A purchasing body for municipal and school pools needs a tracked battery pool cleaner. Attendants put it in after closing time. It must vacuum the floor and climb the tiled walls to the waterline by itself, without a lead across the pool deck. The water is chlorinated, and the machine often stands in the sun.

One attendant lowers and lifts it, by hand or with the pools' existing pole, whose hook is 20 mm round. The dirt must come out without tools, and nothing may run while the machine is open. Caretakers replace worn running gear themselves with hand tools.

Contactless chargers for the pool walls are bought in a separate lot. They have a round coil of about 100 mm and give up to 240 W. The cleaner must find its charger and charge there under water.

This is a premium product: long service counts for more than the lowest price.

| Need | Target or limit |
|---|---|
| Yearly volume | 2,000 |
| Pool | up to 25 × 10 m, whole floor once per charge |
| Walls | vertical tiles, to the waterline |
| Travel speed on the floor | 16 m/min |
| Running time | 2 h |
| Recharge | within 4 h |
| Depth and sealing | 10 m, IP68 |
| Dirt | 2 litres, 2 kg wet, held back from 0.5 mm |
| Size, for the store's racks | at most 450 wide × 520 long × 370 mm high |
| Mass in air | at most 25 kg |
| Lifting point | 300 N upward, as water is still draining |

---

## What the pool asks

- **Coverage.** Two hours at 16 m/min make 1,920 m. A floor of 250 m² then needs a cleaned path of at least 130 mm, without overlap.
- **Depth.** 10 m of water adds 0.1 N/mm². On a hull of 203 × 306 mm that is 6.2 kN on the lid.
- **Walls.** Something must press the robot on to the tiles, and its weight under water must be small against that force.
- **Lifting.** At 21 kg the robot weighs 206 N, so a 300 N lifting point leaves 94 N for water that hasn't drained.

## Four choices that set the layout

| Question | Taken | Rejected, and why |
|---|---|---|
| How do four drives leave the hull? | Magnetic couplings through closed walls | Shafts with lip seals: four wearing seals at 1 bar, any of which can flood the battery |
| What presses it on to the wall? | Two turbines, one nozzle of 19 cm² each | One turbine with the same nozzle: 15 N takes 21 W of jet power instead of 15 W, and moves 19 m³/h instead of 27 |
| How heavy under water? | About 5 N by estimate, still to be tested; set by floats and trim weights | 10 N: the tracks would need a friction of 10/15 = 0.67 |
| Where does the dirt come out? | Upward, under a latched hood | A tray underneath: someone must turn over 21 kg |

The sealed hull lies between the tracks, with the filter before it and the turbines above. The jets leave upward. Together they pass 0.0075 m³/s at 2.0 m/s, so they press with 1,000 × 0.0075 × 2.0 = 15 N. The wheelbase is 278 mm, and the fitted tracks make the robot 464 mm long.

## Turning a track through a plastic wall

A 24 V, 30 W gearmotor turns a disc with eight magnets inside the hull; a like disc outside follows it. The magnets stand 10.7 mm apart: 3.5 mm of air, 4 mm of hull, 2 mm of water and a 1.2 mm cap. I estimate 4.3 N m at slip and a pull of 175 N, both still to be tested.

- **Need.** Weight and jets press with 20 N. Even at a friction of 1, each track pushes 10 N at 76 mm radius, or 0.8 N m. The pull on the bush's flange adds about 175 × 0.15 × 0.010 = 0.3 N m.
- **Motor.** The gearmotor gives 5 N m and is used at 3 N m. Its 200 N axial rating covers the pull by 14%, if the test confirms 175 N.
- **Jam.** The coupling slips at 4.3/0.076 = 57 N of track pull, before the gearmotor reaches its 5 N m.
- **Structure.** If one wheel takes the whole 206 N, 33 mm out from the side frame's plate, the 25/18 mm axle tube sees 6 MPa.

The tracks are toothed EPDM belts, moulded short. Fitted, they stretch by 1.8% and pull with about 35 N. Driving with 10 N takes 5 N of it off the slack run, so they need no tensioner even once the rubber relaxes.

Each turbine motor gives 0.18 N m at 3,000 rpm. Its ring magnet turns inside a closed nose of the lid and drags a second ring in the propeller. The propeller runs on water-lubricated bushes.

## A flat box at one bar

Hull and lid have ribbed 4 mm walls. A 10 mm aluminium plate backs the floor and carries battery and drives. Four steel pillars prop the lid once it sinks by 0.3 mm. If they took the whole 6.2 kN, each would see 1,550 N on 58 mm² at its threaded end, or 27 MPa. The lid's plastic pads must bear the same pressure, and their creep has still to be worked out.

The only large seal is static: a 4 mm cord in a 3.1 mm groove, squeezed by 22%, with thirteen screws outside it. An aluminium plug through the lid leads the turbine motors' heat into the pumped water. It also holds a relief valve, in case a cell vents.

## From tile to jet

Two intakes of 84 × 26 mm span 180 mm, 14 mm above the floor. The full flow enters them at 1.7 m/s, passes rubber flaps and drops its dirt in the filter. The mesh panes total 295 cm², so the water leaves through them at about 0.25 m/s. The flaps hold the dirt when the turbines stop.

## Materials and processes at 2,000 a year

| Pieces | Material | Process, and what it asks |
|---|---|---|
| Hood, base, sole, side frames, wheels and faces, outlets, catches, magnet caps | ASA, for sun | Injection moulded; draft and even walls |
| Hull, lid | PC-ABS | Injection moulded; six slides for the hull's side bosses |
| Handle; propellers | PP-GF30; PBT-GF30 | Injection moulded; propeller bores reamed |
| Filter basket and floor; latch levers and hooks | PP; acetal | Injection moulded |
| Tracks, brushes | EPDM | Pressed and cured |
| Axles, spindles; idler collars | 316; acetal | Turned |
| Coupling discs; magnet cores | 430; free-cutting steel | Turned; the discs are coated |
| Heat sink | 6061-T6 | Turned, hard anodised |
| Frame plate, motor carrier; trim weights, flap strip | 5052-H32; 316 | Laser-cut |
| Motor brackets; deck | S235; galvanised DX51D | Laser-cut and bent |
| Floats; pads and gaskets | Foam | Moulded; die-cut |
| Battery mat, intake flaps | EPDM | Die-cut |
| Three boards | FR4 | Etched and reflowed |

Bought in are the motors, magnets, bushes, pillars, seals, charging coil and a 25.9 V, 17.5 Ah battery.

## Leads that never meet water

Every lead stays inside the hull and ends in a plug. The lid's four leads lie in loops, so it lifts by 130 mm before they are unplugged. The coil sits behind the docking end's wall. The receiver board reports the charger's field strength, by which the robot homes. A magnet in the hood holds a reed switch in the lid shut; with the hood off, all drives are dead.

## Building it and opening it

1. Battery, boards and drives go on the frame plate, and this into the hull.
2. The lid, with its turbine motors, closes the hull. The relief valve's hole is the port for the leak test.
3. Side frames, base and sole follow, then wheels, tracks and faces.
4. Propellers, outlets and handle go on the lid. Filter and hood come last.

Four latches free the hood, and the filter lifts out by its grip. Three screws free each wheel with its face, and so the track.

## Check against the brief

| Target | Verdict |
|---|---|
| Floor of 25 × 10 m | To be tested: 250/(0.18 × 16) = 87 min without overlap; the rest is for turns and walls |
| Walls | To be tested: needs a friction of 5/15 = 0.33 under water, and more at the waterline, where part of the robot emerges |
| 16 m/min | Met: 34 rpm at 76 mm radius gives 16.2 |
| 2 h | Met when new: at steady full work, cells of 3.5 Ah, five abreast, give 17.5 Ah/7 A = 2.5 h; cells of 2.75 Ah would miss it by about 2 min, with 13.75/7 = 1.96 h; a pack worn to 80% has just 14/7 = 2.0 h, and must be replaced by then |
| Recharge in 4 h | To be tested: 17.5 Ah/6 A = 2.9 h, plus the slower end of the charge |
| Finding the charger, charging under water | To be tested: 6 A × 29.2 V = 175 W must cross at least 27 mm from charger to coil |
| 10 m, IP68 | To be tested |
| 2 litres, 2 kg, 0.5 mm | Volume missed: 2.0 litres over the walls, about 1.6 usable, so the filter, about 190 mm wide and 180 mm high inside, must grow by 20 mm along the travel (1.6 + 1.9 × 1.8 × 0.2 = 2.3), and the robot with it, within the 56 mm to spare, for which wheelbase, tracks, frames and hood have still to be worked out; 2 kg to be tested; mesh of 0.5 mm met, but for the handle's air grooves |
| Size | Met: 400 × 464 × 331 mm, and 400 × 484 × 351 mm with the longer filter and the higher handle |
| 25 kg | Met: 21 kg, with 4 kg left for the changes below |
| 300 N lift | To be tested: 150 N on each handle screw |
| Pole hook, 20 mm | Met: the handle's opening is 60 mm wide and 30 mm high |
| Chlorine, sun, long service | Not shown: both attack acetal, so the latches and idler collars need a proven grade or another plastic, and the PP handle a UV-stable grade; wear of tracks and bushes to be tested |

These weak spots stay open:

- Slimy walls or a full filter leave little grip in hand; if tests with both fail, the jets must press harder.
- The hull may creep if parked for good below about 4 m, so the buyer must be asked to hang the chargers above that.
- The receiver's diodes may run hot; their heat must be worked out, then measured on the first board.
- The hood drains slowly, so for a few minutes after lifting out the handle also carries trapped water. The base needs drain flaps that the turbines' suction shuts, sized by test.
- The fitted tracks' cogs pass only 1 mm under the base's wings, and may rub on uneven floors, so the wings must be raised.
- The handle's air grooves let about 2% of the flow past the filter, and need a 0.5 mm mesh.
- The handle's opening is too small for a whole hand, so lifting by hand is missed: 21 kg hang on two or three fingers. It must turn across the travel and open to about 120 × 50 mm, which takes new mouldings and 331 + 20 = 351 mm of height; its feet on the lid and its way through the hood have still to be worked out. The model below doesn't have this handle, the longer filter, the drain flaps, the raised wings or the grooves' mesh yet, and can't be released without them all. They alter its weight under water, so floats and trim weights must then be set anew for about 5 N.
- Caretakers can change tracks and wheels, but not the driven axles' bushes: the outer coupling discs are bonded to those axles. So each side frame is sold complete with axles, bushes and discs, and with a screw jig that eases it on and off the hull while hands stay clear of the magnets. The jig has still to be designed, and the robot can't be released without it.

design.py (build123d, millimetres) builds the pieces and their assembly, and ends with product, the parts list, where each made piece names the folder of its shop programs. Its other words: bodies: what moves as one, the first standing still; joins: how the copies of a body hold; joints: a tree, each at 0 in the pose drawn; stops: copies that meet at the end of a range; couples: gears, screws, belts and cables; followers: pushed along until they touch; cables: drawn only; order: each copy with the way it comes from, and how far; show: about six seconds of the product at work; pushed: stays until it is moved on; limbs: a latch, tab or flap that bends as part of its piece; carries: the load of its use; yearly: how many are made in a year; spec: the ratings, loads, sizes and flows of such a product; drives: what moves each axis; tools: tool points with their payload. Part 1 of 4:

FILE: design.py
"""Cordless tracked pool cleaner: two magnetically driven tracks, two turbines, a sealed hull and a filter under a latched hood."""

import functools
import math

from build123d import *

# x runs across, y along the travel (filter end at -y, docking end at +y), z up; heights count from the tread as moulded.

DRAFT, FINE_DRAFT, SHUT_DRAFT = 1, 0.6, 3  # the last for edges along which a mould's halves shut on each other
WALL = 3
CORNER_R, ROOT_R, TIGHT_R, SEAT_R = 1.5, 1, 0.7, 0.5  # inside corners of mouldings, as large as the room and an even wall allow
M4_CLEAR, M4_SINK = 4.5, 9.2
SPONGE_W, SPONGE_H, SPONGE_GAP = 2, 3, 2.2  # the cord that seals the hood to outlets and handle

# Running gear; sizes along an axle count from the robot's centre plane
WHEELBASE, AXLE_Z = 278, 91
AXLE_Y = WHEELBASE / 2
BELT_R, BELT_T, BELT_IN, BELT_OUT = 73, 6, 127, 179
# A track of 75 Shore A is drawn as moulded, at an even pitch: its bends are this much tighter, and its runs this much shorter.
# Fitted, it is 1.8% longer and pulls with 35 N, so its slack run stays taut up to 70 N, past the coupling's 57 N
BELT_STRETCH, RUN_STRETCH = 1.9, 3
BELT_RUN = WHEELBASE - RUN_STRETCH
FIN_ROOT, FIN_TIP, FIN_BLEND, FIN_EDGE, TAB_T, TAB_OUT = 5, 2.5, 4, 1, 2, 200
WHEEL_TEETH, RUN_TEETH = 44, 26
COG_H, COG_ROOT, COG_TIP, COG_IN, COG_OUT = 4, 4.5, 3, 130, 175
DRUM_IN, DRUM_FLANGE, DRUM_OUT, DRUM_WALL, GROOVE_R = 126, 3, 176, 2.4, 68.5
WEB_IN, WEB_T = 161, 3.5
WHEEL_VENTS, VENT_W, VENT_DEPTH = 11, 4, 6
FACE_R, FACE_OUT, DISH_X, DISH_FLAT_R, RING_R, RING_X = 72, 180, 173, 22, 51, 178
HUB_SCREW_R, HUB_SCREW_ANGLE, HUB_SEAT = 14, -3, 167
LIMITER_HEAD, WHEEL_LIMITER, WEIGHT_LIMITER = 1, (5.3, 7, 9.5), (4.2, 5.4, 8)  # bore, body and head of the sleeves that keep the screws' pull off the plastic
JOURNAL_D, BUSH_OD, BUSH_L, BUSH_FLANGE_D, BUSH_T = 16, 18, 12, 24, 1
AXLE_FLANGE_D, AXLE_FLANGE_T, PILOT_D, PILOT_L = 38, 7, 10, 3
AXLE_SHOULDER, STUB_D, STUB_L, AXLE_PLAY, STUB_PLAY = 115.7, 12, 8.3, 0.06, 0.02
AXLE_THREAD_L, AXLE_CORE_L, COLLAR_D, COLLAR_BORE = 11, 14, 22, 12.1
KEY_B, KEY_L, KEY_SEAT, KEYWAY_TO = 4, 8, 3.5, 7.8  # DIN 6885 key 4 x 4, form AB

# Magnetic track coupling: across its gap of 10.7 it pulls with 175 N and slips at about 4.3 N m
DISC_D, DISC_T, DISC_HUB_D, DISC_HUB_L = 80, 5, 26, 8.5
MAGNETS, MAGNET_D, MAGNET_T, MAGNET_R, POCKET_D, POCKET_DEPTH = 8, 20, 8, 28, 20.2, 1.5
MAGNET_FACE = DISC_T - POCKET_DEPTH + MAGNET_T
CAP_T, CAP_WALL = 1.2, 1.8
DRY_DISC_X = 82
GEARMOTOR_X, GEARMOTOR_D, GEARHEAD_L, FLAT_MOTOR_L, GEARMOTOR_BOSS_D, GEARMOTOR_PCD = 76, 42, 50, 22, 22, 35

# Side frames
FRAME_IN, FRAME_END, FRAME_INSET = 117, 201, 6.6
FRAME_OUT = FRAME_IN + WALL
TUBE_OUT, TUBE_D = WEB_IN - AXLE_FLANGE_T - BUSH_T, 25
POD_OUT, POD_TOP, POD_SEAM, POD_ARC_R, POD_EDGE = 180, 153, 48.6, 80, 4
MOUNT_Y, MOUNT_END_Y, MOUNT_DZ, MOUNT_D = 86, 178, 34, 10
MOUNT_HOLE, MOUNT_PLAY, MOUNT_SLOT, SOCKET_H = 5.5, 0.2, 1.6, 3  # a slot is so much longer than wide, for the scatter of two mouldings
RIB_RING_R, RIB_RING_TOP, RIB_T, GUSSETS = 40, FRAME_OUT + 14, 2.8, 8
SIDE_SEAL_IN, SIDE_SEAL_W, SIDE_SEAL_T = 114, 8, 5
BEAD_W, BEAD_H, BEAD_GAP, RIM_GAP = 2.4, 3, 0.8, 0.15

# Trim: floats and weights leave about 5 N on the tracks under water, between the axles
FLOAT_IN, FLOAT_PARTING, FLOAT_GAP, FLOAT_FOOT, FLOAT_TOP = 116, 126, 0.6, 48.1, 112
WEIGHT_T, WEIGHT_FRONT, WEIGHT_REAR, WEIGHT_FOOT, WEIGHT_KNEE, WEIGHT_TOP, WEIGHT_HOLE = 8, -186, -116, 50, 68, 170, 28

# Hood
SEAM_Z, END_Y, SIDE_X = 83, 210, 125
ARCH_R, LEDGE_Z, SHOULDER_R, SKIRT_EDGE = 1200, 201, 38, 7
OPENING_INSET, OPENING_END, OPENING_R = 9, 197, 36  # the arches' legs lean for the mould
BAND_FOOT, BAND_X, BAND_Y, BAND_R, BAND_Z, BAND_DRAFT = 170, 119, 188, 20, 220, 3
ROOF_FOOT, ROOF_X, ROOF_Y, ROOF_R, ROOF_Z, ROOF_DRAFT, ROOF_EDGE = 196, 113, 182, 29, 260, 6, 17
PLINTH_FOOT, PLINTH_R, PLINTH_Z, PLINTH_DRAFT, PLINTH_EDGE = 245, 48, 289, 3, 4
BOSS_Z, BOSS_R, NOTCH_R = 138, 43, 13
LATCH_X, CHANNEL_W, CHANNEL_Y, CHANNEL_KNEE, CHANNEL_LEAN = 84, 42, 198, 166, 24
KEY_MAGNET_D, KEY_MAGNET_L, KEY_MAGNET_Z, KEY_MAGNET_AT = 10, 25, 230, (-63, -43.5)  # over one end of the reed switch

# Outlets and handle
TURBINE_Y, OUTLET_D, OUTLET_WALL, OUTLET_TOP, GRILLE_H = 87, 80, 2.5, 318, 8
GRILLE_SINK, GRILLE_RIB, GRILLE_RINGS, GRILLE_SPOKES = 1.5, 2.4, (9, 21, 29.5), 16
OUTLET_MOUTH, OUTLET_FOOT_X, OUTLET_FOOT_Y, OUTLET_STEP = 250, 48, 8, 2.2
HANDLE_Z, HANDLE_R, HANDLE_T, HANDLE_W = 289, 38, 8, 18
HANDLE_FOOT_Y, HANDLE_FOOT_T, HANDLE_HOLE, HANDLE_SHELF, HANDLE_WEB = 46, 4.5, 5.2, 3, 2.5

# Latches, about the lever's pivot: u outward, v up
PIVOT_Y, PIVOT_Z, PIN_D, PIN_HOLE = 206.5, 104, 3, 3.2
LATCH_W, TONGUE_W, LATCH_FACE, LEVER_L, HOOK_TOP = 32.5, 16, 5, 29, 24
# The line of pull, from knuckle to bar, lies 3 past the pivot; the hook springs by 0.5 on the way, and about 4 N open the lever
KNUCKLE_U, KNUCKLE_V, KNUCKLE_R = -2.5, -14, 3.4
BAR_U, BAR_V, BAR_T, NOSE_W, LIP_T, HOOK_MOUTH = -3.6, 20, 3, 18, 1.6, 2.6
CHEEK_Y, CHEEK_TOP, CHEEK_GAP, CHEEK_W, STOP_Y, STOP_Z, LEVER_SWING = PIVOT_Y + 3.1, 108, 33.5, 39.9, 201.6, 105, 78  # the cheeks' fronts lean for the mould
CATCH_W, CATCH_TOP, CATCH_RIBS, RIB_PITCH, LAST_RIB, CATCH_FOOT = 41, 181.5, 6, 6.5, 146.5, 130
CATCH_SCREW_X, CATCH_SCREW_Z, CATCH_HOLE = 12, 143, 3.2

# Base and sole
BASE_Z, BASE_TUCK, WING_Z, WING_Y, WING_KNEE, WING_FLAT = 40, 8, 23, 71.5, 37, 52
FLOOR_Z = BASE_Z + WALL
POCKET_TOP, DRAIN_D = 66, 4
SPRUE_POCKET_D, SPRUE_POCKET_H = 12, 1  # in the floor, for the scar of the hull's sprue
SOLE_X, SOLE_Y = 120, 204
SOLE_Z = BASE_Z - WALL
BRUSH_W, BRUSH_HEAD, FINGERS, FINGER_W, FINGER_T, FINGER_BEND, FINGER_KNEE = 33, 17.6, 3, 9, 2.2, 10, 14
FINGER_PRESS = 2  # drawn as moulded, this far past the tread of the fitted tracks: the floor bends the fingers, which press with 1 N in all
FINGER_TIP = -BELT_STRETCH - FINGER_PRESS
BRUSHES = [(0, 183), (BRUSH_W + 0.4, 183), (-BRUSH_W - 0.4, 183), (72, 188), (-72, 188)]
INTAKE_X, INTAKE_Y, INTAKE_L, INTAKE_W, INTAKE_R, MOUTH_Z = 48, -154, 84, 26, 4, 12
MOUTHS = [(x, INTAKE_Y) for x in (INTAKE_X, -INTAKE_X)]
GASKET_W, GASKET_T, GASKET_GAP, GUIDE_H, GUIDE_LEAD, GUIDE_PLAY = 4, 3, 2, 13, 3, 0.3
SOLE_SCREWS = [(x, y) for x in (-110, 110) for y in (-160, 188)]
KEEL_SCREWS = [(x, y) for x in (-33, 33) for y in (-86, 87)]

# Sealed hull
HULL_WALL, HULL_X, HULL_FRONT, HULL_REAR, HULL_R, HULL_TOP = 4, 101.7, -119, 187, 11, 160
HULL_L, HULL_Y = HULL_REAR - HULL_FRONT, (HULL_REAR + HULL_FRONT) / 2
LIP, LIP_H, SEAL_D, SEAL_GROOVE_W, SEAL_GROOVE_H = 4.5, 6.5, 4, 5, 3.1
EAR_OUT, EAR_D, EAR_H, LID_EAR_W = 9, 9.5, 14, 13
WALL_RIB_T, WALL_RIB_X, WALL_RIB_PITCH, WALL_RIBS, INNER_RIB_Y = 4.8, 113, 23, 7, 93
EARS = [(s * (HULL_X + EAR_OUT), y) for s in (1, -1) for y in (-102, -35, 35, 102, 163)] + [(0, HULL_FRONT - EAR_OUT), (22, HULL_REAR + EAR_OUT), (-22, HULL_REAR + EAR_OUT)]
LID_FLANGE, LID_INSET, LID_TOP, LID_SLOPE_FOOT, LID_SLOPE_Y, LID_RIB = 4.5, 2.3, 226, 172, 135, 12
POST_TOP = LID_TOP + 12
LID_RIB_T, LID_RIB_PITCH, LID_RIB_X, LID_RIB_FOOT = 3, 29, 38, 163
LID_ARCHES, DIMPLE_D, DIMPLE_H = [k * LID_RIB_PITCH for k in (-2, -1, 0, 1, 2, 4)], 6, 1.2  # dimples core out the ceiling where two ribs cross under it
NOSE_D, NOSE_WALL, NOSE_TOP, SPIGOT_D, SPIGOT_TOP = 26.5, 2, 256, 12, 268
SINK_BORE, SINK_D, SINK_HEAD_D, SINK_HEAD_T, SINK_HEAD_Z, SINK_SCREW_Y, SINK_THREAD_L = 36, 35.5, 52, 4, LID_TOP + 0.2, 11, 9
SINK_SEAL, SINK_SEAL_Z, SINK_GROOVE_W = (32, 2.5), 218, 3.4
VALVE_D, VALVE_L, VALVE_KEY, VALVE_HEAD, VALVE_SEAL, VALVE_GROOVE = 10, 10, 17, 6.5, (11, 1.5), 1.15

# Inner frame
PLATE_Z, PLATE_T, PLATE_X, PLATE_FRONT, PLATE_REAR = FLOOR_Z + HULL_WALL, 10, 82, -101, 178
PLATE_TOP, DISC_GAP = PLATE_Z + PLATE_T, 3
PLATE_SCREWS = [(x, y) for x in (-55, 55) for y in (-88, 88)]
PILLAR_X, PILLAR_Y, PILLAR_L, PILLAR_KEY, PILLAR_STUD, PILLAR_GAP = 72, 90, 130, 10, 8, 0.3
TIE_Z, TIE_REACH = 162, 9  # from a pillar's axis to the lead that is tied to it
PLATE_BOSS_D, WASHER_T = 10.4, 1.2
BRACKET_T, BRACKET_R, BRACKET_W, BRACKET_CORNER, BRACKET_FOOT_X, BRACKET_TOP = 4, 4, 76, 10, 30, AXLE_Z + 28
BRACKET_SCREWS = [(x, dy) for x in (38, 56) for dy in (-31, 31)]
BATTERY_X, BATTERY_Y, BATTERY_H = 140, 102, 72
PAD_SIZE, END_PAD_SIZE, PAD_T, PAD_SQUEEZE, PAD_CORNER, MAT_T = (116, 58), (56, 24), 3, 1, 5, 2
DECK_T, DECK_R, DECK_W, DECK_SPAN, DECK_FOOT, DECK_TAB = 2, 2, 136, 106, 20, 30
DECK_TAB_X, DECK_TAB_W, DECK_HOLE = BATTERY_X / 2 + PAD_T - PAD_SQUEEZE, 60, 5
DECK_TOP = PLATE_TOP + MAT_T + BATTERY_H + PAD_T - PAD_SQUEEZE + DECK_T
DECK_SCREWS = [(x, s * (DECK_SPAN / 2 + DECK_T + 12)) for x in (-58, 58) for s in (-1, 1)]
STANDOFF_L, STANDOFF_HOLE, BOARD_T, BOARD_HOLE, BOARD_CORNER = 10, 4.2, 1.6, 3.2, 3
CONTROLLER_L, CONTROLLER_W, CONTROLLER_HOLES = 160, 112, (116, 84)
SIDE_BOARD_L, SIDE_BOARD_W, SIDE_BOARD_HOLES, SIDE_BOARD_Z = 110, 54, (100, 44), 96
# Sockets on the boards: reference, kind, x, y
CONTROLLER_SOCKETS = [("J1", "power", 0, -46), ("J2", "motor", 70, -20), ("J3", "motor", -70, -20), ("J4", "motor", 70, 22), ("J5", "motor", -70, 22), ("J6", "sensor", 24, 49),
                      ("J7", "link", -74, 1), ("J8", "link", -47, -51), ("J9", "signal", 42, 49)]
RECEIVER_SOCKETS = [("J1", "power", 44, 0), ("J2", "power", -44, 0), ("J3", "signal", -36, 22)]
PROTECTION_SOCKETS = [("J1", "power", 44, 0), ("J2", "power", -28, 14), ("J3", "power", -44, 0), ("J4", "balance", 20, -20), ("J5", "link", -47, -13)]
SOCKET_SIZES = {"power": (5.4, 9.6, 20), "motor": (7.4, 15.6, 17), "link": (7.4, 5.8, 10), "sensor": (9.9, 5.8, 10), "signal": (12.4, 5.8, 10), "balance": (27.4, 5.8, 10)}
SENSOR_AT, SENSOR_SIZE, DESICCANT_SIZE = (55, 43.5), (26, 22, 4), (50, 20, 10)
REED_AT, REED_SIZE = (KEY_MAGNET_AT[0] + 8, KEY_MAGNET_AT[1]), (23, 14, 6)
COIL_D, COIL_T, COIL_Z = 96, 8, 106
COIL_NOTCH_W, COIL_NOTCH_DEPTH, COIL_NOTCH_R = 48, 10, 5

# Turbines
CARRIER_Z, CARRIER_T, CARRIER_W, CARRIER_L = 205, 5, 70, 218
CARRIER_SCREWS = [(x, y) for x in (-28, 28) for y in (-100, 0, 100)]
MOTOR_W, MOTOR_L, MOTOR_HOLES, MOTOR_BOSS_D, MOTOR_SHAFT_D, MOTOR_SHAFT_L = 42, 81, 31, 22, 5, 24  # NEMA 17 face
SHAFT_FLAT = 2
CORE_Z, CORE_COLLAR_D, CORE_D, CORE_SCREW_Z = 212, 17, 11.9, 218
RING_Z, RING_H, INNER_RING, OUTER_RING = 230, 20, (12, 20), (28.5, 37)
BELL_D, BELL_Z, BELL_TOP, BEARING_TOP = 42, 229, 274, 287
PROP_D, BLADES, BLADE_SWEEP, BLADE_RISE, BLADE_Z = 77, 3, 40, 5, 259  # a pitch of 45 takes the motor's 0.18 N m near 3000 rpm; both jets pass 27 m3/h and press with 15 N
BLADE_T = (1.1, 2, 2.4, 2.4, 2, 1.5, 1.1)  # from the leading edge back
SPINDLE_D, SPINDLE_SEAT, SPINDLE_COLLAR_D, SPINDLE_COLLAR_T, SPINDLE_TOP = 6, 10, 10, 2, 292
PROP_BUSH_OD, PROP_BUSH_L, PROP_BUSH_FLANGE_D = 8, 6, 12
CLIP_Z, CLIP_GROOVE_D, CLIP_T = BEARING_TOP + BUSH_T + 0.3, 5, 0.7  # DIN 6799 5

# Filter, 2 litres
FILTER_WALL, FILTER_X, FILTER_FRONT, FILTER_REAR = 2.2, 101, -193, -124.5
FILTER_FOOT, FILTER_LEAD = FLOOR_Z + GASKET_GAP, 1.2
FILTER_Z, FILTER_STEP, FILTER_TOP, FILTER_UPPER_X, FILTER_UPPER_FRONT = FILTER_FOOT + 2.5, 171, 232, 96, -174
FLUTE_W, FLUTE_Y, THUMB_W = 44, -135, 22
GRIP_Y, GRIP_W, GRIP_SPAN, GRIP_T, GRIP_UNDER, SADDLE_Z = -148, 12, 84, 3.5, 241, 217
REAR_WINDOW_X, REAR_WINDOW, FRONT_WINDOW, WINDOW_Z = 56, (52, 150), (172, 104), 60
MESH_T, MESH_LAP, MESH_PITCH = 0.4, 3, 6
NECK_TOP, FLAP_T, FLAP_SCREW_Y, FLAP_SCREW_X, STRIP_T, STRIP_W = 92, 1.5, -174.5, 28, 1.5, 9
FLAP_L, FLAP_W, FLAP_CORNER, FLAP_SQUEEZE, FLAP_COLLAR_D = INTAKE_L + 4, 39, 3, 0.25, 4.6
SNAP_Y, SNAP_W, SNAP_T, SNAP_Z, SNAP_LUG, TAB_H, TAB_FLARE = -168, 12, 2.3, 64, 2, 20, 2.8

LOW = (Align.CENTER, Align.CENTER, Align.MIN)
HIGH = (Align.CENTER, Align.CENTER, Align.MAX)
STANDING = (Align.CENTER, Align.MIN)
SIDES = (1, -1)


def lean(height, angle):
    return height * math.tan(math.radians(angle))


def bolt_circle(radius, count, start):
    return [(radius * math.cos(a), radius * math.sin(a)) for a in (math.radians(start + k * 360 / count) for k in range(count))]


def up(z):
    return Plane.XY.offset(z)


def facing(y, way):
    """A sketch plane across the travel that looks along +y or -y; its second axis is z."""
    return Plane((0, y, 0), x_dir=(-way, 0, 0), z_dir=(0, way, 0))


def pins(places, d, z0, z1, draft=FINE_DRAFT):
    """Bosses or core pins that are d across at z0 and narrow toward z1."""
    with BuildPart() as part:
        with Locations(*[(x, y, z0) for x, y in places]):
            Cone(d / 2, d / 2 - lean(abs(z1 - z0), draft), abs(z1 - z0), rotation=(0 if z1 > z0 else 180, 0, 0), align=LOW)
    return part.part


def slab(places, length, width, radius, z0, z1, draft=FINE_DRAFT):
    """Rounded blocks or pockets of that size at z0, which narrow toward z1."""
    with BuildPart() as block:
        with BuildSketch():
            RectangleRounded(length, width, radius) if radius else Rectangle(length, width)
        extrude(amount=abs(z1 - z0), taper=draft)
    with BuildPart() as part:
        with Locations(*[(x, y, z0) for x, y in places]):
            add(block.part, rotation=(0 if z1 > z0 else 180, 0, 0))
    return part.part


def inside_corners(part, longer=0.0):
    """The edges, over that length, in which two faces meet in a sharp inside corner."""
    first, corners = {}, []
    for face in part.faces():
        for edge in face.edges().filter_by(lambda e: e.length > longer):
            shared, other = first.setdefault(edge, (edge, face))
            if other is not face:
                a, b = other.normal_at(shared @ 0.5), face.normal_at(shared @ 0.5)
                if a.get_angle(b) > 50 and a.cross(b).dot(shared % 0.5) < 0:
                    corners.append(shared)
    return ShapeList(corners)


def under_arch(top, inset=0.0):
    """All that lies under the arch which the hood's ledges, roof and plinth share."""
    with BuildPart() as part:
        with Locations((0, 0, top - ARCH_R)):
            Cylinder(ARCH_R - inset, 4 * SIDE_X, rotation=(0, 90, 90))
    return part.part


# ---------------------------------------------------------------- hood
def apron_y(z):
    return END_Y - lean(z - SEAM_Z, DRAFT)


def channel_y(z):
    return CHANNEL_Y - lean(z - CATCH_SCREW_Z, FINE_DRAFT)


def skirt_outline(end, inset, corner, foot, draft=DRAFT):
    """The hood from the side, up to its first ledge."""
    with BuildSketch() as outline:
        Polygon(*[(s * (end - lean(z - SEAM_Z, draft)), z) for s, z in ((-1, foot), (1, foot), (1, ROOF_Z), (-1, ROOF_Z))], align=None)
        with Locations((0, LEDGE_Z - ARCH_R)):
            Circle(ARCH_R - inset, mode=Mode.INTERSECT)
        fillet(outline.vertices().group_by(Axis.Y)[-1], corner)
    return outline.sketch


def channel_floor(inset, top):
    """The floor of a latch channel from the side, and all that lies outside it."""
    knee = (channel_y(CHANNEL_KNEE) - inset, CHANNEL_KNEE - lean(inset, CHANNEL_LEAN / 2))
    with BuildSketch() as outline:
        Polygon((channel_y(BASE_Z) - inset, BASE_Z), (END_Y + 5, BASE_Z), (END_Y + 5, top), (knee[0] - lean(top - knee[1], CHANNEL_LEAN), top), knee, align=None)
    return outline.sketch


def channels(inset):
    top, half = LEDGE_Z - 17, CHANNEL_W / 2 + inset
    with BuildPart() as part:
        extrude(Plane.YZ * channel_floor(inset, top), amount=SIDE_X, both=True)
        with BuildSketch(Plane.XZ):
            with Locations((LATCH_X, 0), (-LATCH_X, 0)):
                Polygon(*[(s * (half + lean(z - SEAM_Z, FINE_DRAFT)), z) for s, z in ((-1, 0), (1, 0), (1, ROOF_Z), (-1, ROOF_Z))], align=None)
        extrude(amount=END_Y + 10, both=True, mode=Mode.INTERSECT)
        mirror(about=Plane.XZ)
    return part.part


@functools.cache
def hood_body(inset):
    """The hood as a solid; with an inset, the room under it."""
    foot = SEAM_Z - 2 * inset
    with BuildPart() as skirt:
        extrude(Plane.YZ * skirt_outline(END_Y - inset, inset, SHOULDER_R - inset, foot), amount=SIDE_X + 5, both=True)
        with BuildSketch(Plane.XZ):
            Polygon(*[(s * (SIDE_X - inset - lean(z - SEAM_Z, FINE_DRAFT)), z) for s, z in ((-1, 0), (1, 0), (1, ROOF_Z), (-1, ROOF_Z))], align=None)
        extrude(amount=END_Y + 10, both=True, mode=Mode.INTERSECT)
        fillet([e for e in skirt.edges() if abs(e.center().X) > SIDE_X - 10 and e.center().Z > foot + 1], SKIRT_EDGE - inset)
        add(channels(inset), mode=Mode.SUBTRACT)
    with BuildPart() as boss:
        front, r = Plane((0, apron_y(BOSS_Z) - inset, BOSS_Z), x_dir=(1, 0, 0), z_dir=(0, 1, lean(1, DRAFT))), BOSS_R - inset
        with BuildSketch(Plane(front.origin, x_dir=front.y_dir, z_dir=front.y_dir.cross(front.z_dir))):
            Polygon((0, -22), (r + 1, -22), (r, -1.5), (r - 1.5, 0), (0, 0), align=None)
        revolve(axis=Axis(front.origin, front.z_dir))
        mirror(about=Plane.XZ)
    tiers = []
    for (x, y, r, z0, z1, draft, edge) in ((BAND_X, BAND_Y, BAND_R, BAND_FOOT, BAND_Z, BAND_DRAFT, 2), (ROOF_X, ROOF_Y, ROOF_R, ROOF_FOOT, ROOF_Z, ROOF_DRAFT, ROOF_EDGE), (PLINTH_R, TURBINE_Y + PLINTH_R, 0, PLINTH_FOOT, PLINTH_Z, PLINTH_DRAFT, PLINTH_EDGE)):
        with BuildPart() as tier:
            with BuildSketch(up(z0 - inset)):
                RectangleRounded(2 * (x - inset), 2 * (y - inset), r - inset) if r else SlotOverall(2 * (y - inset), 2 * (x - inset), rotation=90)
            extrude(amount=z1 - z0 + 5, taper=draft)
            add(under_arch(z1, inset), mode=Mode.INTERSECT)
            if edge > inset:
                fillet(tier.faces().sort_by(Axis.Z)[-1].edges(), edge - inset)
        tiers.append(tier.part)
    with BuildPart() as body:
        add(tiers)
        for level, radius in ((ROOF_Z, 4), (BAND_Z, 2)):  # blends at the feet of plinth and roof
            ledge = min(body.faces().filter_by(lambda f: f.inner_wires()), key=lambda f: abs(f.bounding_box().max.Z - level))
            fillet(ledge.inner_wires()[0].edges(), radius + inset * (level == ROOF_Z))
        add([skirt.part, boss.part])
    return body.part


def between_slopes(y, z):
    """All that lies between two slopes, one at each end, on which a mould's halves shut; they pass through y at that height."""
    with BuildPart() as part:
        with BuildSketch(Plane.YZ):
            with Locations((0, BASE_Z)):
                Trapezoid(2 * (y + lean(z - BASE_Z, SHUT_DRAFT)), AXLE_Z, 90 - SHUT_DRAFT, align=STANDING)
        extrude(amount=SIDE_X, both=True)
    return part.part


def hood_openings(reach=20):
    """The gaps for the latch brackets, the arches over the tracks, and the notch that keys the hood one way round."""
    with BuildPart() as part:
        add(slab([(s * LATCH_X, e * CHANNEL_Y) for s in SIDES for e in SIDES], CHANNEL_W + 1.6, 20, 0, SEAM_Z - 1, CHEEK_TOP + 0.2))
        add(between_slopes(CHANNEL_Y + 2, CHEEK_TOP), mode=Mode.INTERSECT)
        for s in SIDES:
            extrude(Plane.YZ.offset(s * (SIDE_X - 10)) * skirt_outline(OPENING_END, OPENING_INSET, OPENING_R, BASE_Z, SHUT_DRAFT), amount=s * reach)
        with Locations((0, END_Y - 10 + reach / 2, SEAM_Z - 2)):
            Cylinder(NOTCH_R, reach, rotation=(90, 0, 0))
    return part.part


def plinth_openings():
    """The hood lifts off over the outlets and the handle."""
    return [pins([(0, s * TURBINE_Y) for s in SIDES], OUTLET_D + 1.4, PLINTH_Z + 1, PLINTH_Z - 12), slab([(0, 0)], HANDLE_W + 1.4, 2 * HANDLE_R + 1.4, 1, PLINTH_Z + 1, PLINTH_Z - 6)]


@functools.cache
def make_hood(drilled=True):
    with BuildPart() as hood:
        add(hood_body(0))
        add(hood_body(WALL), mode=Mode.SUBTRACT)
        add(pins([KEY_MAGNET_AT], KEY_MAGNET_D + 4, ROOF_Z - WALL, KEY_MAGNET_Z))
        fillet(inside_corners(hood.part), ROOT_R)
        add([hood_openings(), *plinth_openings()], mode=Mode.SUBTRACT)
        add(pins([KEY_MAGNET_AT], KEY_MAGNET_D + 0.6, KEY_MAGNET_Z, KEY_MAGNET_Z + KEY_MAGNET_L), mode=Mode.SUBTRACT)
        if drilled:
            with Locations(*[(x, e * CHANNEL_Y, CATCH_SCREW_Z) for x in catch_screw_xs() for e in SIDES]):
                Cylinder(CATCH_HOLE / 2, 12, rotation=(90, 0, 0), mode=Mode.SUBTRACT)
    return hood.part


def catch_screw_xs():
    return [s * LATCH_X + k * CATCH_SCREW_X for s in SIDES for k in SIDES]


# ---------------------------------------------------------------- latches
def catch_envelope(inset=0.0):
    """The catch from the side: the apron's curve in front, a slope beneath."""
    with BuildPart() as part:
        extrude(Plane.YZ * skirt_outline(END_Y - inset, inset, SHOULDER_R - inset, SEAM_Z), amount=CATCH_W, both=True)
        with BuildSketch(Plane.YZ):
            Polygon((CHANNEL_Y - 20, CATCH_FOOT + inset), (CHANNEL_Y + 2 - inset, CATCH_FOOT + inset), (END_Y + 2 - inset, CATCH_FOOT + 17 + inset), (END_Y + 2, ROOF_Z), (CHANNEL_Y - 20, ROOF_Z), align=None)
        extrude(amount=CATCH_W, both=True, mode=Mode.INTERSECT)
    return part.part


@functools.cache
def make_catch():
    back = CHANNEL_Y - 8
    bar_top, screws = PIVOT_Z + BAR_V, [(s * CATCH_SCREW_X, CATCH_SCREW_Z) for s in SIDES]
    with BuildPart() as slots:
        with BuildSketch(facing(END_Y + 1, -1)):
            with Locations(*[(0, LAST_RIB + k * RIB_PITCH + 2.2) for k in range(CATCH_RIBS - 1)]):
                Rectangle(2 * CATCH_W, 4.4)
        extrude(amount=20, taper=DRAFT)
        extrude(Plane.YZ * channel_floor(-2.2, ROOF_Z), amount=CATCH_W, both=True, mode=Mode.INTERSECT)
    with BuildPart() as coring:  # the slope is hollow behind, between the screws' bosses
        with BuildSketch(facing(back, 1)):
            with Locations((0, (CATCH_FOOT + LAST_RIB) / 2 + 1)):
                Rectangle(CATCH_W - 4.4, LAST_RIB - CATCH_FOOT - 6)
        extrude(amount=20, taper=DRAFT)
        with Locations(facing(back, 1)):
            with Locations(*screws):
                Cone(2.9, 3.5, 20, align=LOW, mode=Mode.SUBTRACT)
        add(catch_envelope(2), mode=Mode.INTERSECT)
    with BuildPart() as catch:
        with BuildSketch(facing(back, 1)):
            with Locations((0, CATCH_FOOT - 1)):
                Rectangle(CATCH_W + 0.4, CATCH_TOP - CATCH_FOOT + 1, align=STANDING)
        extrude(amount=22, taper=DRAFT)
        add(catch_envelope(), mode=Mode.INTERSECT)
        add([slots.part, coring.part], mode=Mode.SUBTRACT)
        with BuildSketch(facing(back, 1)):  # two cheeks carry the bar that the hook pulls on
            with Locations(*[(s * (NOSE_W / 2 + 2), bar_top - 6) for s in SIDES]):
                Rectangle(3.2, CATCH_FOOT - bar_top + 9.5, align=STANDING)
        extrude(amount=PIVOT_Y + LATCH_FACE - 3.3 - back, taper=DRAFT)
        with BuildSketch(Plane.YZ):
            with Locations((PIVOT_Y + BAR_U, bar_top - 2.7)):
                SlotOverall(5.4, BAR_T, rotation=90)
        extrude(amount=NOSE_W / 2 + 1.5, both=True)
        with BuildSketch(facing(back, 1)):
            with Locations(*screws):
                Circle(1.2)
        extrude(amount=CHANNEL_Y + 7.2 - back, taper=0.3, mode=Mode.SUBTRACT)
        extrude(Plane.YZ * channel_floor(0, ROOF_Z), amount=CATCH_W, both=True, mode=Mode.INTERSECT)
    return catch.part


@functools.cache
def make_latch_lever(drilled=True):
    back, arm = KNUCKLE_U - KNUCKLE_R, (LATCH_W - TONGUE_W) / 2 - 0.3
    heel = channel_y(CATCH_SCREW_Z) - PIVOT_Y + 0.1
    with BuildPart() as ribs:
        with BuildSketch(facing(LATCH_FACE - 2.5, -1)):
            with Locations(*[(s * x, -LEVER_L + 4) for s in SIDES for x in (LATCH_W / 2 - 1.3, LATCH_W / 2 - arm + 1.3)]):
                Rectangle(2.6, LEVER_L + 4, align=STANDING)
        extrude(amount=LATCH_FACE - 2.5 - heel, taper=FINE_DRAFT)
    with BuildPart() as lever:
        with BuildSketch(facing(LATCH_FACE - 2.5, 1)):
            with Locations((0, -LEVER_L)):
                RectangleRounded(LATCH_W, LEVER_L + 12, 2.5, align=STANDING)
            with Locations((0, KNUCKLE_V + KNUCKLE_U - LATCH_FACE + 0.4)):
                Rectangle(LATCH_W - 2 * arm, LEVER_L + 10, align=STANDING, mode=Mode.SUBTRACT)
        extrude(amount=2.5)
        add(ribs.part)
        with BuildSketch(Plane.YZ):  # round about the pivot; the heel is the stop past centre
            Polygon((LATCH_FACE, 0), (LATCH_FACE - 0.6, 3), (LATCH_FACE - 2.5, 5.5), (-1.2, 4.4), (-3.6, 2.6), (-3.6, -6), (back, KNUCKLE_V + 2), (heel, -LEVER_L + 7), (heel, -LEVER_L + 4.5), (LATCH_FACE - 2.5, -LEVER_L - 0.1), (LATCH_FACE, -LEVER_L - 0.1), align=None)
        extrude(amount=LATCH_W, both=True, mode=Mode.INTERSECT)
        if drilled:
            with Locations((0, 0, 0), (0, KNUCKLE_U, KNUCKLE_V)):
                Cylinder(PIN_HOLE / 2, 2 * LATCH_W, rotation=(0, 90, 0), mode=Mode.SUBTRACT)
    return lever.part


@functools.cache
def make_latch_hook():
    inner, behind = LATCH_FACE - 3, BAR_U - BAR_T / 2
    with BuildPart() as hook:
        with BuildSketch(Plane.YZ):  # the tongue, and the claw that snaps on the knuckle pin
            upper = [(-0.8, HOOK_MOUTH / 2), (-3.2, HOOK_MOUTH / 2 + 0.7), (-2.6, KNUCKLE_R - 0.2)]
            claw = [(inner - KNUCKLE_U, KNUCKLE_R), *upper[::-1], *[(u, -v) for u, v in upper], (1, -KNUCKLE_R - 0.3), (4.5, -2.6), (LATCH_FACE - KNUCKLE_U, 0.5)]
            Polygon((inner, 10), *[(KNUCKLE_U + u, KNUCKLE_V + v) for u, v in claw], (LATCH_FACE, 10), align=None)
        extrude(amount=TONGUE_W / 2, taper=FINE_DRAFT)
        with BuildSketch(Plane.YZ) as head:
            Polygon((inner, 6.5), (LATCH_FACE, 6.5), (LATCH_FACE, HOOK_TOP), (inner, HOOK_TOP), align=None)
            fillet(head.vertices().sort_by_distance((LATCH_FACE, HOOK_TOP))[0], 2.4)
        extrude(amount=LATCH_W / 2, taper=FINE_DRAFT)
        with BuildSketch(Plane.YZ):  # the nose, with a lip behind the catch's bar
            Polygon((inner + 0.5, BAR_V), (inner + 0.5, HOOK_TOP), (behind + 2, HOOK_TOP), (behind - LIP_T, BAR_V + 1.2), (behind - LIP_T, BAR_V - 1), (behind - 0.8, BAR_V - 1), (behind - 0.3, BAR_V), align=None)
        extrude(amount=NOSE_W / 2, taper=FINE_DRAFT)
        mirror(about=Plane.YZ)
        with Locations((0, KNUCKLE_U, KNUCKLE_V)):
            Cylinder(PIN_D / 2, 2 * LATCH_W, rotation=(0, 90, 0), mode=Mode.SUBTRACT)
    return hook.part


# ---------------------------------------------------------------- outlets and handle
def outlet_r(z):
    return OUTLET_D / 2 - lean(z - PLINTH_Z, FINE_DRAFT)


def outlet_inlets(reach=OUTLET_D):
    """The water comes in between the outlet's two legs."""
    with BuildPart() as part:
        with BuildSketch(Plane.YZ):
            with Locations(*[(s * (OUTLET_FOOT_Y + 6 + OUTLET_D / 2), POST_TOP) for s in SIDES]):
                Trapezoid(OUTLET_D, OUTLET_MOUTH - POST_TOP, 75, align=STANDING)
        extrude(amount=reach, both=True)
    return part.part


def under_plinth(depth, y=0):
    """All that lies more than depth under the plinth's top, seen from a piece that stands at y."""
    return Pos(0, -y) * under_arch(PLINTH_Z, depth)


def outlet_skirt(inset):
    """Under the hood the tube is wider: its shoulder carries a sponge ring, and its bore narrows to the grille."""
    with BuildPart() as skirt:
        add(pins([(0, 0)], 2 * (outlet_r(POST_TOP) + OUTLET_STEP - inset), POST_TOP, PLINTH_Z))
        add(under_plinth(WALL + SPONGE_GAP + inset, TURBINE_Y), mode=Mode.INTERSECT)
    return skirt.part


@functools.cache
def make_outlet():
    foot_top, bore, under, hub = POST_TOP + WALL, outlet_r(OUTLET_TOP) - OUTLET_WALL, OUTLET_TOP - GRILLE_H, GRILLE_RINGS[1]
    with BuildPart() as grille:  # shut over the propeller's bell: the rest is a nozzle of 19 cm2
        with BuildSketch(up(under)):
            with PolarLocations(0, 4):
                Rectangle(hub, GRILLE_RIB, align=(Align.MIN, Align.CENTER))
            with PolarLocations(hub - 1, GRILLE_SPOKES):
                Rectangle(bore - hub + 2, GRILLE_RIB, align=(Align.MIN, Align.CENTER))
        extrude(amount=GRILLE_H - GRILLE_SINK, taper=FINE_DRAFT)
        for r in GRILLE_RINGS:
            with BuildSketch(Plane.XZ):
                with Locations((r, under)):
                    Trapezoid(GRILLE_RIB + 0.2, GRILLE_H - GRILLE_SINK, 90 - FINE_DRAFT, align=STANDING)
            revolve(axis=Axis.Z)
        with Locations((0, 0, under)):
            Cylinder(hub, OUTLET_WALL, align=LOW)
    with BuildPart() as outlet:
        add(pins([(0, 0)], 2 * outlet_r(POST_TOP), POST_TOP, OUTLET_TOP))
        fillet(outlet.edges().sort_by(Axis.Z)[-1], 0.8)
        add(outlet_skirt(0))
        add(outlet_inlets(), mode=Mode.SUBTRACT)
        with BuildSketch(up(POST_TOP)):
            RectangleRounded(2 * OUTLET_FOOT_X + 10, 2 * OUTLET_FOOT_Y + 11, 4)
            with GridLocations(2 * OUTLET_FOOT_X, 2 * OUTLET_FOOT_Y, 2, 2):
                Circle(1.9, mode=Mode.SUBTRACT)
        extrude(amount=foot_top - POST_TOP)
        add([outlet_skirt(OUTLET_WALL), pins([(0, 0)], 2 * (bore + lean(under - POST_TOP, FINE_DRAFT)), POST_TOP, under), pins([(0, 0)], 2 * (bore + lean(GRILLE_H, FINE_DRAFT)), OUTLET_TOP, under)], mode=Mode.SUBTRACT)
        chamfer(outlet.faces().sort_by(Axis.Z)[-1].inner_wires()[0].edges(), 0.8)
        add(grille.part)
    return outlet.part


def handle_outline(radius, foot):
    with BuildSketch() as outline:
        with BuildLine():
            Polyline((-radius, HANDLE_Z), (-radius, foot), (radius, foot), (radius, HANDLE_Z))
            ThreePointArc((radius, HANDLE_Z), (0, HANDLE_Z + radius), (-radius, HANDLE_Z))
        make_face()
    return outline.sketch


@functools.cache
def make_handle(drilled=True):
    half, inner = HANDLE_W / 2, HANDLE_R - HANDLE_T
    flank = Plane((half, 0, 0), x_dir=(0, -1, 0), z_dir=(-1, 0, 0))
    with BuildPart() as groove:
        extrude(flank.offset(-HANDLE_SHELF) * handle_outline(HANDLE_R - 3, POST_TOP + HANDLE_FOOT_T), amount=half + HANDLE_SHELF - 2, taper=DRAFT)
        extrude(Plane.YZ * handle_outline(inner + 2.5, POST_TOP), amount=half + HANDLE_SHELF, taper=DRAFT, mode=Mode.SUBTRACT)
    with BuildPart() as handle:
        extrude(Plane.YZ * handle_outline(HANDLE_R, POST_TOP), amount=half, taper=DRAFT)
        fillet([e for e in handle.faces().sort_by(Axis.X)[-1].edges() if e.center().Z > POST_TOP + 1], 1.5)
        with BuildSketch(Plane.YZ):  # feet, on the hull's lid
            with Locations((0, POST_TOP)):
                Rectangle(2 * HANDLE_FOOT_Y + 13, HANDLE_FOOT_T, align=STANDING)
        extrude(amount=half, taper=DRAFT)
        extrude(flank * handle_outline(inner, HANDLE_Z - 0.2), amount=half, taper=DRAFT, mode=Mode.SUBTRACT)
        with BuildSketch(flank):
            with Locations((0, POST_TOP + HANDLE_FOOT_T)):
                Rectangle(2 * inner, HANDLE_Z - HANDLE_WEB - POST_TOP - HANDLE_FOOT_T, align=STANDING)
        extrude(amount=half, taper=DRAFT, mode=Mode.SUBTRACT)
        with BuildSketch(Plane.YZ):  # under the hood, a shelf carries a sponge ring
            with Locations((0, PLINTH_Z - ARCH_R)):
                Circle(ARCH_R - WALL - SPONGE_GAP + lean(half, DRAFT))
                Circle(ARCH_R - WALL - SPONGE_GAP - HANDLE_WEB, mode=Mode.SUBTRACT)
            Rectangle(2 * (HANDLE_R + HANDLE_SHELF), HANDLE_Z, align=STANDING, mode=Mode.INTERSECT)
        extrude(amount=half + HANDLE_SHELF, taper=DRAFT)
        add(groove.part, mode=Mode.SUBTRACT)  # the grooves pass the shelf, and let the air out from under the hood
        mirror(about=Plane.YZ)
        if drilled:
            with Locations(*[(0, s * HANDLE_FOOT_Y, POST_TOP) for s in SIDES]):
                Cylinder(HANDLE_HOLE / 2, 3 * HANDLE_FOOT_T, mode=Mode.SUBTRACT)
    return handle.part


# ---------------------------------------------------------------- base, sole and brushes
def base_pockets(inset=0.0):
    """Finger room under each latch, and the recesses and slots of both ends; all run out downward."""
    depth, y = 20, CHANNEL_Y - 0.6 + 10
    ends = [(x, -y, 42) for x in (-27, 27)] + [(x, y, 3) for x in (-43, 43)]
    ends += [(s * 113, e * y, 9 - inset / 2) for s in SIDES for e in SIDES]  # thinner walls in the corners, where they meet the sides
    with BuildPart() as part:
        for x, end, width in ends:
            add(slab([(x, end)], width + 2 * inset, depth + 2 * inset, 0, BASE_Z - 1, POCKET_TOP + inset))
        add(slab([(s * LATCH_X, e * y) for s in SIDES for e in SIDES], CHANNEL_W - 2 + 2 * inset, depth + 2 * inset, 0, BASE_Z - 1, PIVOT_Z - LEVER_L - 2 + inset))
        if not inset:
            fillet(part.edges().filter_by_position(Axis.Z, BASE_Z, SEAM_Z), ROOT_R)
    return part.part


def latch_slots(inset=0.0, depth=20):
    rise = CHEEK_TOP + 1 - BASE_Z + 1
    return slab([(s * LATCH_X, e * (CHANNEL_Y - 0.6 + depth / 2)) for s in SIDES for e in SIDES], CHEEK_GAP + 2 * lean(rise, FINE_DRAFT) + 2 * inset, depth + 2 * inset, 0 if inset else CORNER_R, BASE_Z - 1, CHEEK_TOP + 1)


@functools.cache
def base_body(inset):
    """The pan as a solid; with an inset, the room in it."""
    floor, top, end = BASE_Z + inset, SEAM_Z + inset, END_Y - inset
    with BuildPart() as pan:
        with BuildSketch(Plane.YZ):
            with BuildLine():
                for s in SIDES:
                    TangentArc((s * end, top), (s * (end - BASE_TUCK), floor), tangent=(-s * lean(1, 2), -1))
                Line((-end, top), (end, top))
                Line((BASE_TUCK - end, floor), (end - BASE_TUCK, floor))
            make_face()
        extrude(amount=SIDE_X + 5, both=True)
        with BuildSketch(Plane.XZ):
            Polygon(*[(s * (SIDE_X - inset + lean(z - SEAM_Z, FINE_DRAFT)), z) for s, z in ((-1, 0), (1, 0), (1, AXLE_Z), (-1, AXLE_Z))], align=None)
        extrude(amount=END_Y + 10, both=True, mode=Mode.INTERSECT)
        fillet([e for e in pan.edges() if floor + 1 < e.center().Z < top - 1], SKIRT_EDGE - inset)
        add(base_pockets(inset), mode=Mode.SUBTRACT)
        if inset:
            add(latch_slots(inset), mode=Mode.SUBTRACT)
    return pan.part


def pod_seam_z(x):
    """From the pod's face the seam falls inward, behind the wheels."""
    return POD_SEAM - lean(POD_OUT - x, SHUT_DRAFT)


def under_seam():
    """All that lies under the pods: the wings follow them, so that the seams are shut."""
    with BuildPart() as part:
        with BuildSketch(Plane.XZ):
            half = [(FRAME_OUT, pod_seam_z(FRAME_OUT)), (2 * SIDE_X, pod_seam_z(2 * SIDE_X)), (2 * SIDE_X, 0)]
            Polygon(*half, *[(-x, z) for x, z in half[::-1]], align=None)
        extrude(amount=END_Y, both=True)
    return part.part


@functools.cache
def wing_body(inset):
    """The floor of a pod, inside the track's loop."""
    top, root = POD_SEAM + inset + 1, SIDE_X - WALL - 0.5 + inset
    with BuildPart() as wing:
        with BuildSketch(Plane.YZ.offset(root - 5)) as side:
            half = [(WING_FLAT - inset / 3, WING_Z + inset), (WING_Y - 0.5 - inset, WING_KNEE + inset / 2), (WING_Y - inset, top)]
            Polygon(*half, *[(-y, z) for y, z in half[::-1]], align=None)
            fillet([v for v in side.vertices() if v.Y < top - 1], 9 - inset)
        extrude(amount=POD_OUT)
        with BuildSketch(Plane.XZ):
            Polygon((root + lean(POD_SEAM, DRAFT), 0), (POD_OUT - inset - lean(POD_SEAM, DRAFT), 0), (POD_OUT - inset + lean(10, DRAFT), POD_SEAM + 10), (root - lean(10, DRAFT), POD_SEAM + 10), align=None)
        extrude(amount=END_Y, both=True, mode=Mode.INTERSECT)
        fillet([e for e in wing.faces().sort_by(Axis.X)[-1].edges() if e.center().Z < top - 1], POD_EDGE - inset)
        mirror(about=Plane.YZ)
        if not inset:
            add(under_seam(), mode=Mode.INTERSECT)
    return wing.part


def base_side_gaps(reach=10):
    """The pan's sides are low behind the wheels."""
    with BuildPart() as part:
        with BuildSketch(Plane.YZ.offset(FRAME_OUT)):
            Polygon(*[(s * (OPENING_END - lean(SEAM_Z - z, 22)), z) for s, z in ((-1, FLOOR_Z), (1, FLOOR_Z), (1, SEAM_Z + 1), (-1, SEAM_Z + 1))], align=None)
        extrude(amount=reach)
        mirror(about=Plane.YZ)
        add(under_seam(), mode=Mode.SUBTRACT)
    return part.part


def filter_guides():
    """Ribs with a lead-in, which steer the filter on to its gaskets."""
    with BuildPart() as rib:
        add(slab([(GUIDE_PLAY + 2, 0)], 4, 2.2, 0, FLOOR_Z, FLOOR_Z + GUIDE_H))
        chamfer(rib.faces().sort_by(Axis.Z)[-1].edges().sort_by(Axis.X)[0], GUIDE_LEAD, 2.5 * GUIDE_LEAD, reference=rib.faces().sort_by(Axis.Z)[-1])
    with BuildPart() as guides:
        with Locations(Pos(FILTER_X, FILTER_REAR - 12), Pos(FILTER_X, FILTER_FRONT + 10), Pos(REAR_WINDOW_X, FILTER_REAR) * Rot(0, 0, 90), Pos(LATCH_X, FILTER_FRONT) * Rot(0, 0, -90)):
            add(rib.part)
        mirror(about=Plane.YZ)
    return guides.part

@functools.cache
def make_base(drilled=True):
    brackets, backs = ([(s * LATCH_X, e * y) for s in SIDES for e in SIDES] for y in (CHANNEL_Y + 7.2, CHANNEL_Y - WALL / 2))
    with BuildPart() as tongue:  # in the hood's notch
        add(slab([(0, END_Y - WALL / 2)], 3 * NOTCH_R, WALL - 0.1, 0, SEAM_Z, SEAM_Z + NOTCH_R, DRAFT))
        with Locations((0, END_Y, SEAM_Z - 2)):
            Cylinder(NOTCH_R - 0.4, 4 * WALL, rotation=(90, 0, 0), mode=Mode.INTERSECT)
    with BuildPart() as base:
        add(base_body(0))
        add(base_body(WALL), mode=Mode.SUBTRACT)
        # The recesses' walls are rounded into the ends, then all into the floor
        fillet([e for e in inside_corners(base.part) if e.center().Z > FLOOR_Z + 0.1 and abs(e.center().X) < LATCH_X + CHANNEL_W / 2 + 1], ROOT_R + 0.2)
        fillet([e for e in inside_corners(base.part) if e.center().Z < FLOOR_Z + 0.1 and (abs(e.center().X) < FRAME_IN or e.length > END_Y)], ROOT_R)
        add(base_side_gaps(), mode=Mode.SUBTRACT)
        add(wing_body(0))
        add(wing_body(WALL), mode=Mode.SUBTRACT)
        fillet(inside_corners(base.part, WING_Y), ROOT_R)
        add(pins(SOLE_SCREWS, 9, FLOOR_Z, FLOOR_Z + 10))
        fillet(inside_corners(base.part, 20).filter_by(GeomType.CIRCLE), TIGHT_R)
        add(slab(brackets, CHEEK_W, 20, 0, SEAM_Z, CHEEK_TOP) & between_slopes(CHEEK_Y, PIVOT_Z))
        add(slab(backs, CHANNEL_W + 0.4, WALL, 0, PIVOT_Z - LEVER_L - 2 + WALL, CHEEK_TOP))  # the brackets' backs fill the gaps in the hood
        add(latch_slots(), mode=Mode.SUBTRACT)
        add(slab([(s * LATCH_X, e * (STOP_Y - 2.8)) for s in SIDES for e in SIDES], CHEEK_GAP + 2, 5.6, 0, STOP_Z, CHEEK_TOP))  # stops for the open levers
        fillet(inside_corners(base.part).filter_by_position(Axis.Z, STOP_Z - 0.1, STOP_Z + 0.1), TIGHT_R)
        add([tongue.part, filter_guides()])
        add(pins(SOLE_SCREWS, 3.4, BASE_Z, FLOOR_Z + 8, 0.3), mode=Mode.SUBTRACT)
        add(slab(MOUTHS, INTAKE_L + 0.2, INTAKE_W + 0.2, INTAKE_R, FLOOR_Z, BASE_Z), mode=Mode.SUBTRACT)
        add(pins(KEEL_SCREWS, 4.6, FLOOR_Z, BASE_Z), mode=Mode.SUBTRACT)
        add(pins([(0, HULL_Y)], SPRUE_POCKET_D, FLOOR_Z, FLOOR_Z - SPRUE_POCKET_H, 45), mode=Mode.SUBTRACT)
        add(pins([(s * (BELT_IN + BELT_OUT) / 2, 0) for s in SIDES], DRAIN_D, WING_Z + WALL, WING_Z), mode=Mode.SUBTRACT)  # drains
        if drilled:
            with Locations(*[(s * LATCH_X, e * PIVOT_Y, PIVOT_Z) for s in SIDES for e in SIDES]):
                Cylinder(PIN_D / 2, CHANNEL_W + 2, rotation=(0, 90, 0), mode=Mode.SUBTRACT)
    return base.part


def brush_trays(grow):
    """Places and lengths of the sole's seats for the brushes."""
    middle = [(0, e * BRUSHES[0][1]) for e in SIDES]
    outer = [(x, e * y) for x, y in BRUSHES[3:] for e in SIDES]
    return [(middle, 2 * BRUSHES[1][0] + BRUSH_W + 2 * grow), (outer, BRUSH_W + 2 * grow)]


@functools.cache
def make_sole():
    with BuildPart() as sole:
        add(slab([(0, 0)], 2 * SOLE_X, 2 * SOLE_Y, 6, BASE_Z, SOLE_Z, DRAFT))
        with BuildSketch(up(SOLE_Z)) as trays:
            for places, length in brush_trays(WALL):
                with Locations(*places):
                    Rectangle(length, BRUSH_HEAD + 5.4)
            fillet(trays.vertices(), 2)
        for tray in trays.faces():
            extrude(Pos(0, 0, SOLE_Z) * -tray, amount=WALL, taper=3)
        add(slab(MOUTHS, INTAKE_L + 6, INTAKE_W + 6, INTAKE_R + 3, SOLE_Z, MOUTH_Z))
        fillet(inside_corners(sole.part), TIGHT_R)
        for places, length in brush_trays(SEAT_R):
            add(slab(places, length, BRUSH_HEAD + 2 * SEAT_R, ROOT_R, BASE_Z, SOLE_Z, DRAFT), mode=Mode.SUBTRACT)
        fillet(inside_corners(sole.part), SEAT_R)
        for places, length in brush_trays(-SEAT_R):
            add(slab(places, length, FINGER_BEND + FINGER_T + 1, ROOT_R, SOLE_Z, SOLE_Z - WALL, DRAFT), mode=Mode.SUBTRACT)
        add(slab(MOUTHS, INTAKE_L + 0.5, INTAKE_W + 0.5, INTAKE_R, MOUTH_Z, BASE_Z), mode=Mode.SUBTRACT)
        add(pins(SOLE_SCREWS + KEEL_SCREWS, 4.6, BASE_Z, SOLE_Z), mode=Mode.SUBTRACT)
    return sole.part


def finger_line(shift=0.0):
    """A finger hangs from its head and trails on the floor."""
    with BuildLine() as line:
        Line((shift - FINGER_BEND / 2, BASE_Z), (shift - FINGER_BEND / 2, FINGER_KNEE))
        TangentArc((shift - FINGER_BEND / 2, FINGER_KNEE), (shift + FINGER_BEND / 2, FINGER_TIP), tangent=(0, -1))
    return line.line


@functools.cache
def make_brush():
    with BuildPart() as brush:
        with BuildSketch(Plane.YZ):
            with BuildLine():
                add([finger_line(s * FINGER_T / 2) for s in SIDES])
                Line(((FINGER_BEND - FINGER_T) / 2, FINGER_TIP), ((FINGER_BEND + FINGER_T) / 2, FINGER_TIP))
                Line(((-FINGER_BEND - FINGER_T) / 2, BASE_Z), ((FINGER_T - FINGER_BEND) / 2, BASE_Z))
            make_face()
        extrude(amount=(FINGERS * (FINGER_W + 1.5) - 1.5) / 2, both=True)
        with Locations((0, 0, SOLE_Z - 6)):
            with GridLocations(FINGER_W + 1.5, 0, FINGERS - 1, 1):
                Box(1.5, 2 * BRUSH_HEAD, SOLE_Z - FINGER_TIP, align=HIGH, mode=Mode.SUBTRACT)
        with Locations((0, 0, SOLE_Z)):
            Box(BRUSH_W, BRUSH_HEAD, WALL, align=LOW)
    return brush.part


# ---------------------------------------------------------------- side frames and running gear: x along the travel, y up from the axles, z outward
MOUNTS = [(s * MOUNT_Y, k * MOUNT_DZ) for s in SIDES for k in SIDES]
END_MOUNTS = [(s * MOUNT_END_Y, k * MOUNT_DZ) for s in SIDES for k in SIDES]  # to the hull beyond the driven axle, to a trim weight beyond the idler
AXLES = [(s * AXLE_Y, 0) for s in SIDES]


def pod_outline(inset, foot, top=POD_TOP):
    with BuildSketch() as outline:
        with Locations((0, foot - AXLE_Z)):
            Rectangle(WHEELBASE, top - inset - foot, align=STANDING)
        with Locations(*AXLES):
            Circle(POD_ARC_R + inset, mode=Mode.SUBTRACT)
        fillet(outline.vertices().group_by(Axis.Y)[-1], max(5.5 - inset, 1))
    return outline.sketch


@functools.cache
def pod_body(inset):
    with BuildPart() as pod:
        extrude(up(FRAME_IN - 1) * pod_outline(inset - 0.6, POD_SEAM - 8), amount=POD_OUT - inset - FRAME_IN + 1, taper=FINE_DRAFT)
        fillet([e for e in pod.faces().sort_by(Axis.Z)[-1].edges() if e.center().Y > POD_SEAM - AXLE_Z], POD_EDGE - inset)
    return pod.part


def below_pod():
    with BuildPart() as part:
        with BuildSketch(Plane.YZ):
            Polygon((-AXLE_Z, FRAME_OUT), *[(pod_seam_z(x) - AXLE_Z, x) for x in (FRAME_OUT, POD_OUT + 5)], (-AXLE_Z, POD_OUT + 5), align=None)
        extrude(amount=AXLE_Y, both=True)
    return part.part


FRAME_EDGE = [(FRAME_END, SEAM_Z - 6), (FRAME_END - 8, POCKET_TOP + 4), (FRAME_END - 8, FLOOR_Z)]  # clear of the pan's tuck and recesses


def slots(places, width, z0, z1):
    """Like pins, drawn out along the travel."""
    with BuildPart() as slot:
        with BuildSketch():
            SlotCenterToCenter(MOUNT_SLOT, width)
        extrude(amount=abs(z1 - z0), taper=FINE_DRAFT)
    with BuildPart() as part:
        with Locations(*[(x, y, z0) for x, y in places]):
            add(slot.part, rotation=(0 if z1 > z0 else 180, 0, 0))
    return part.part
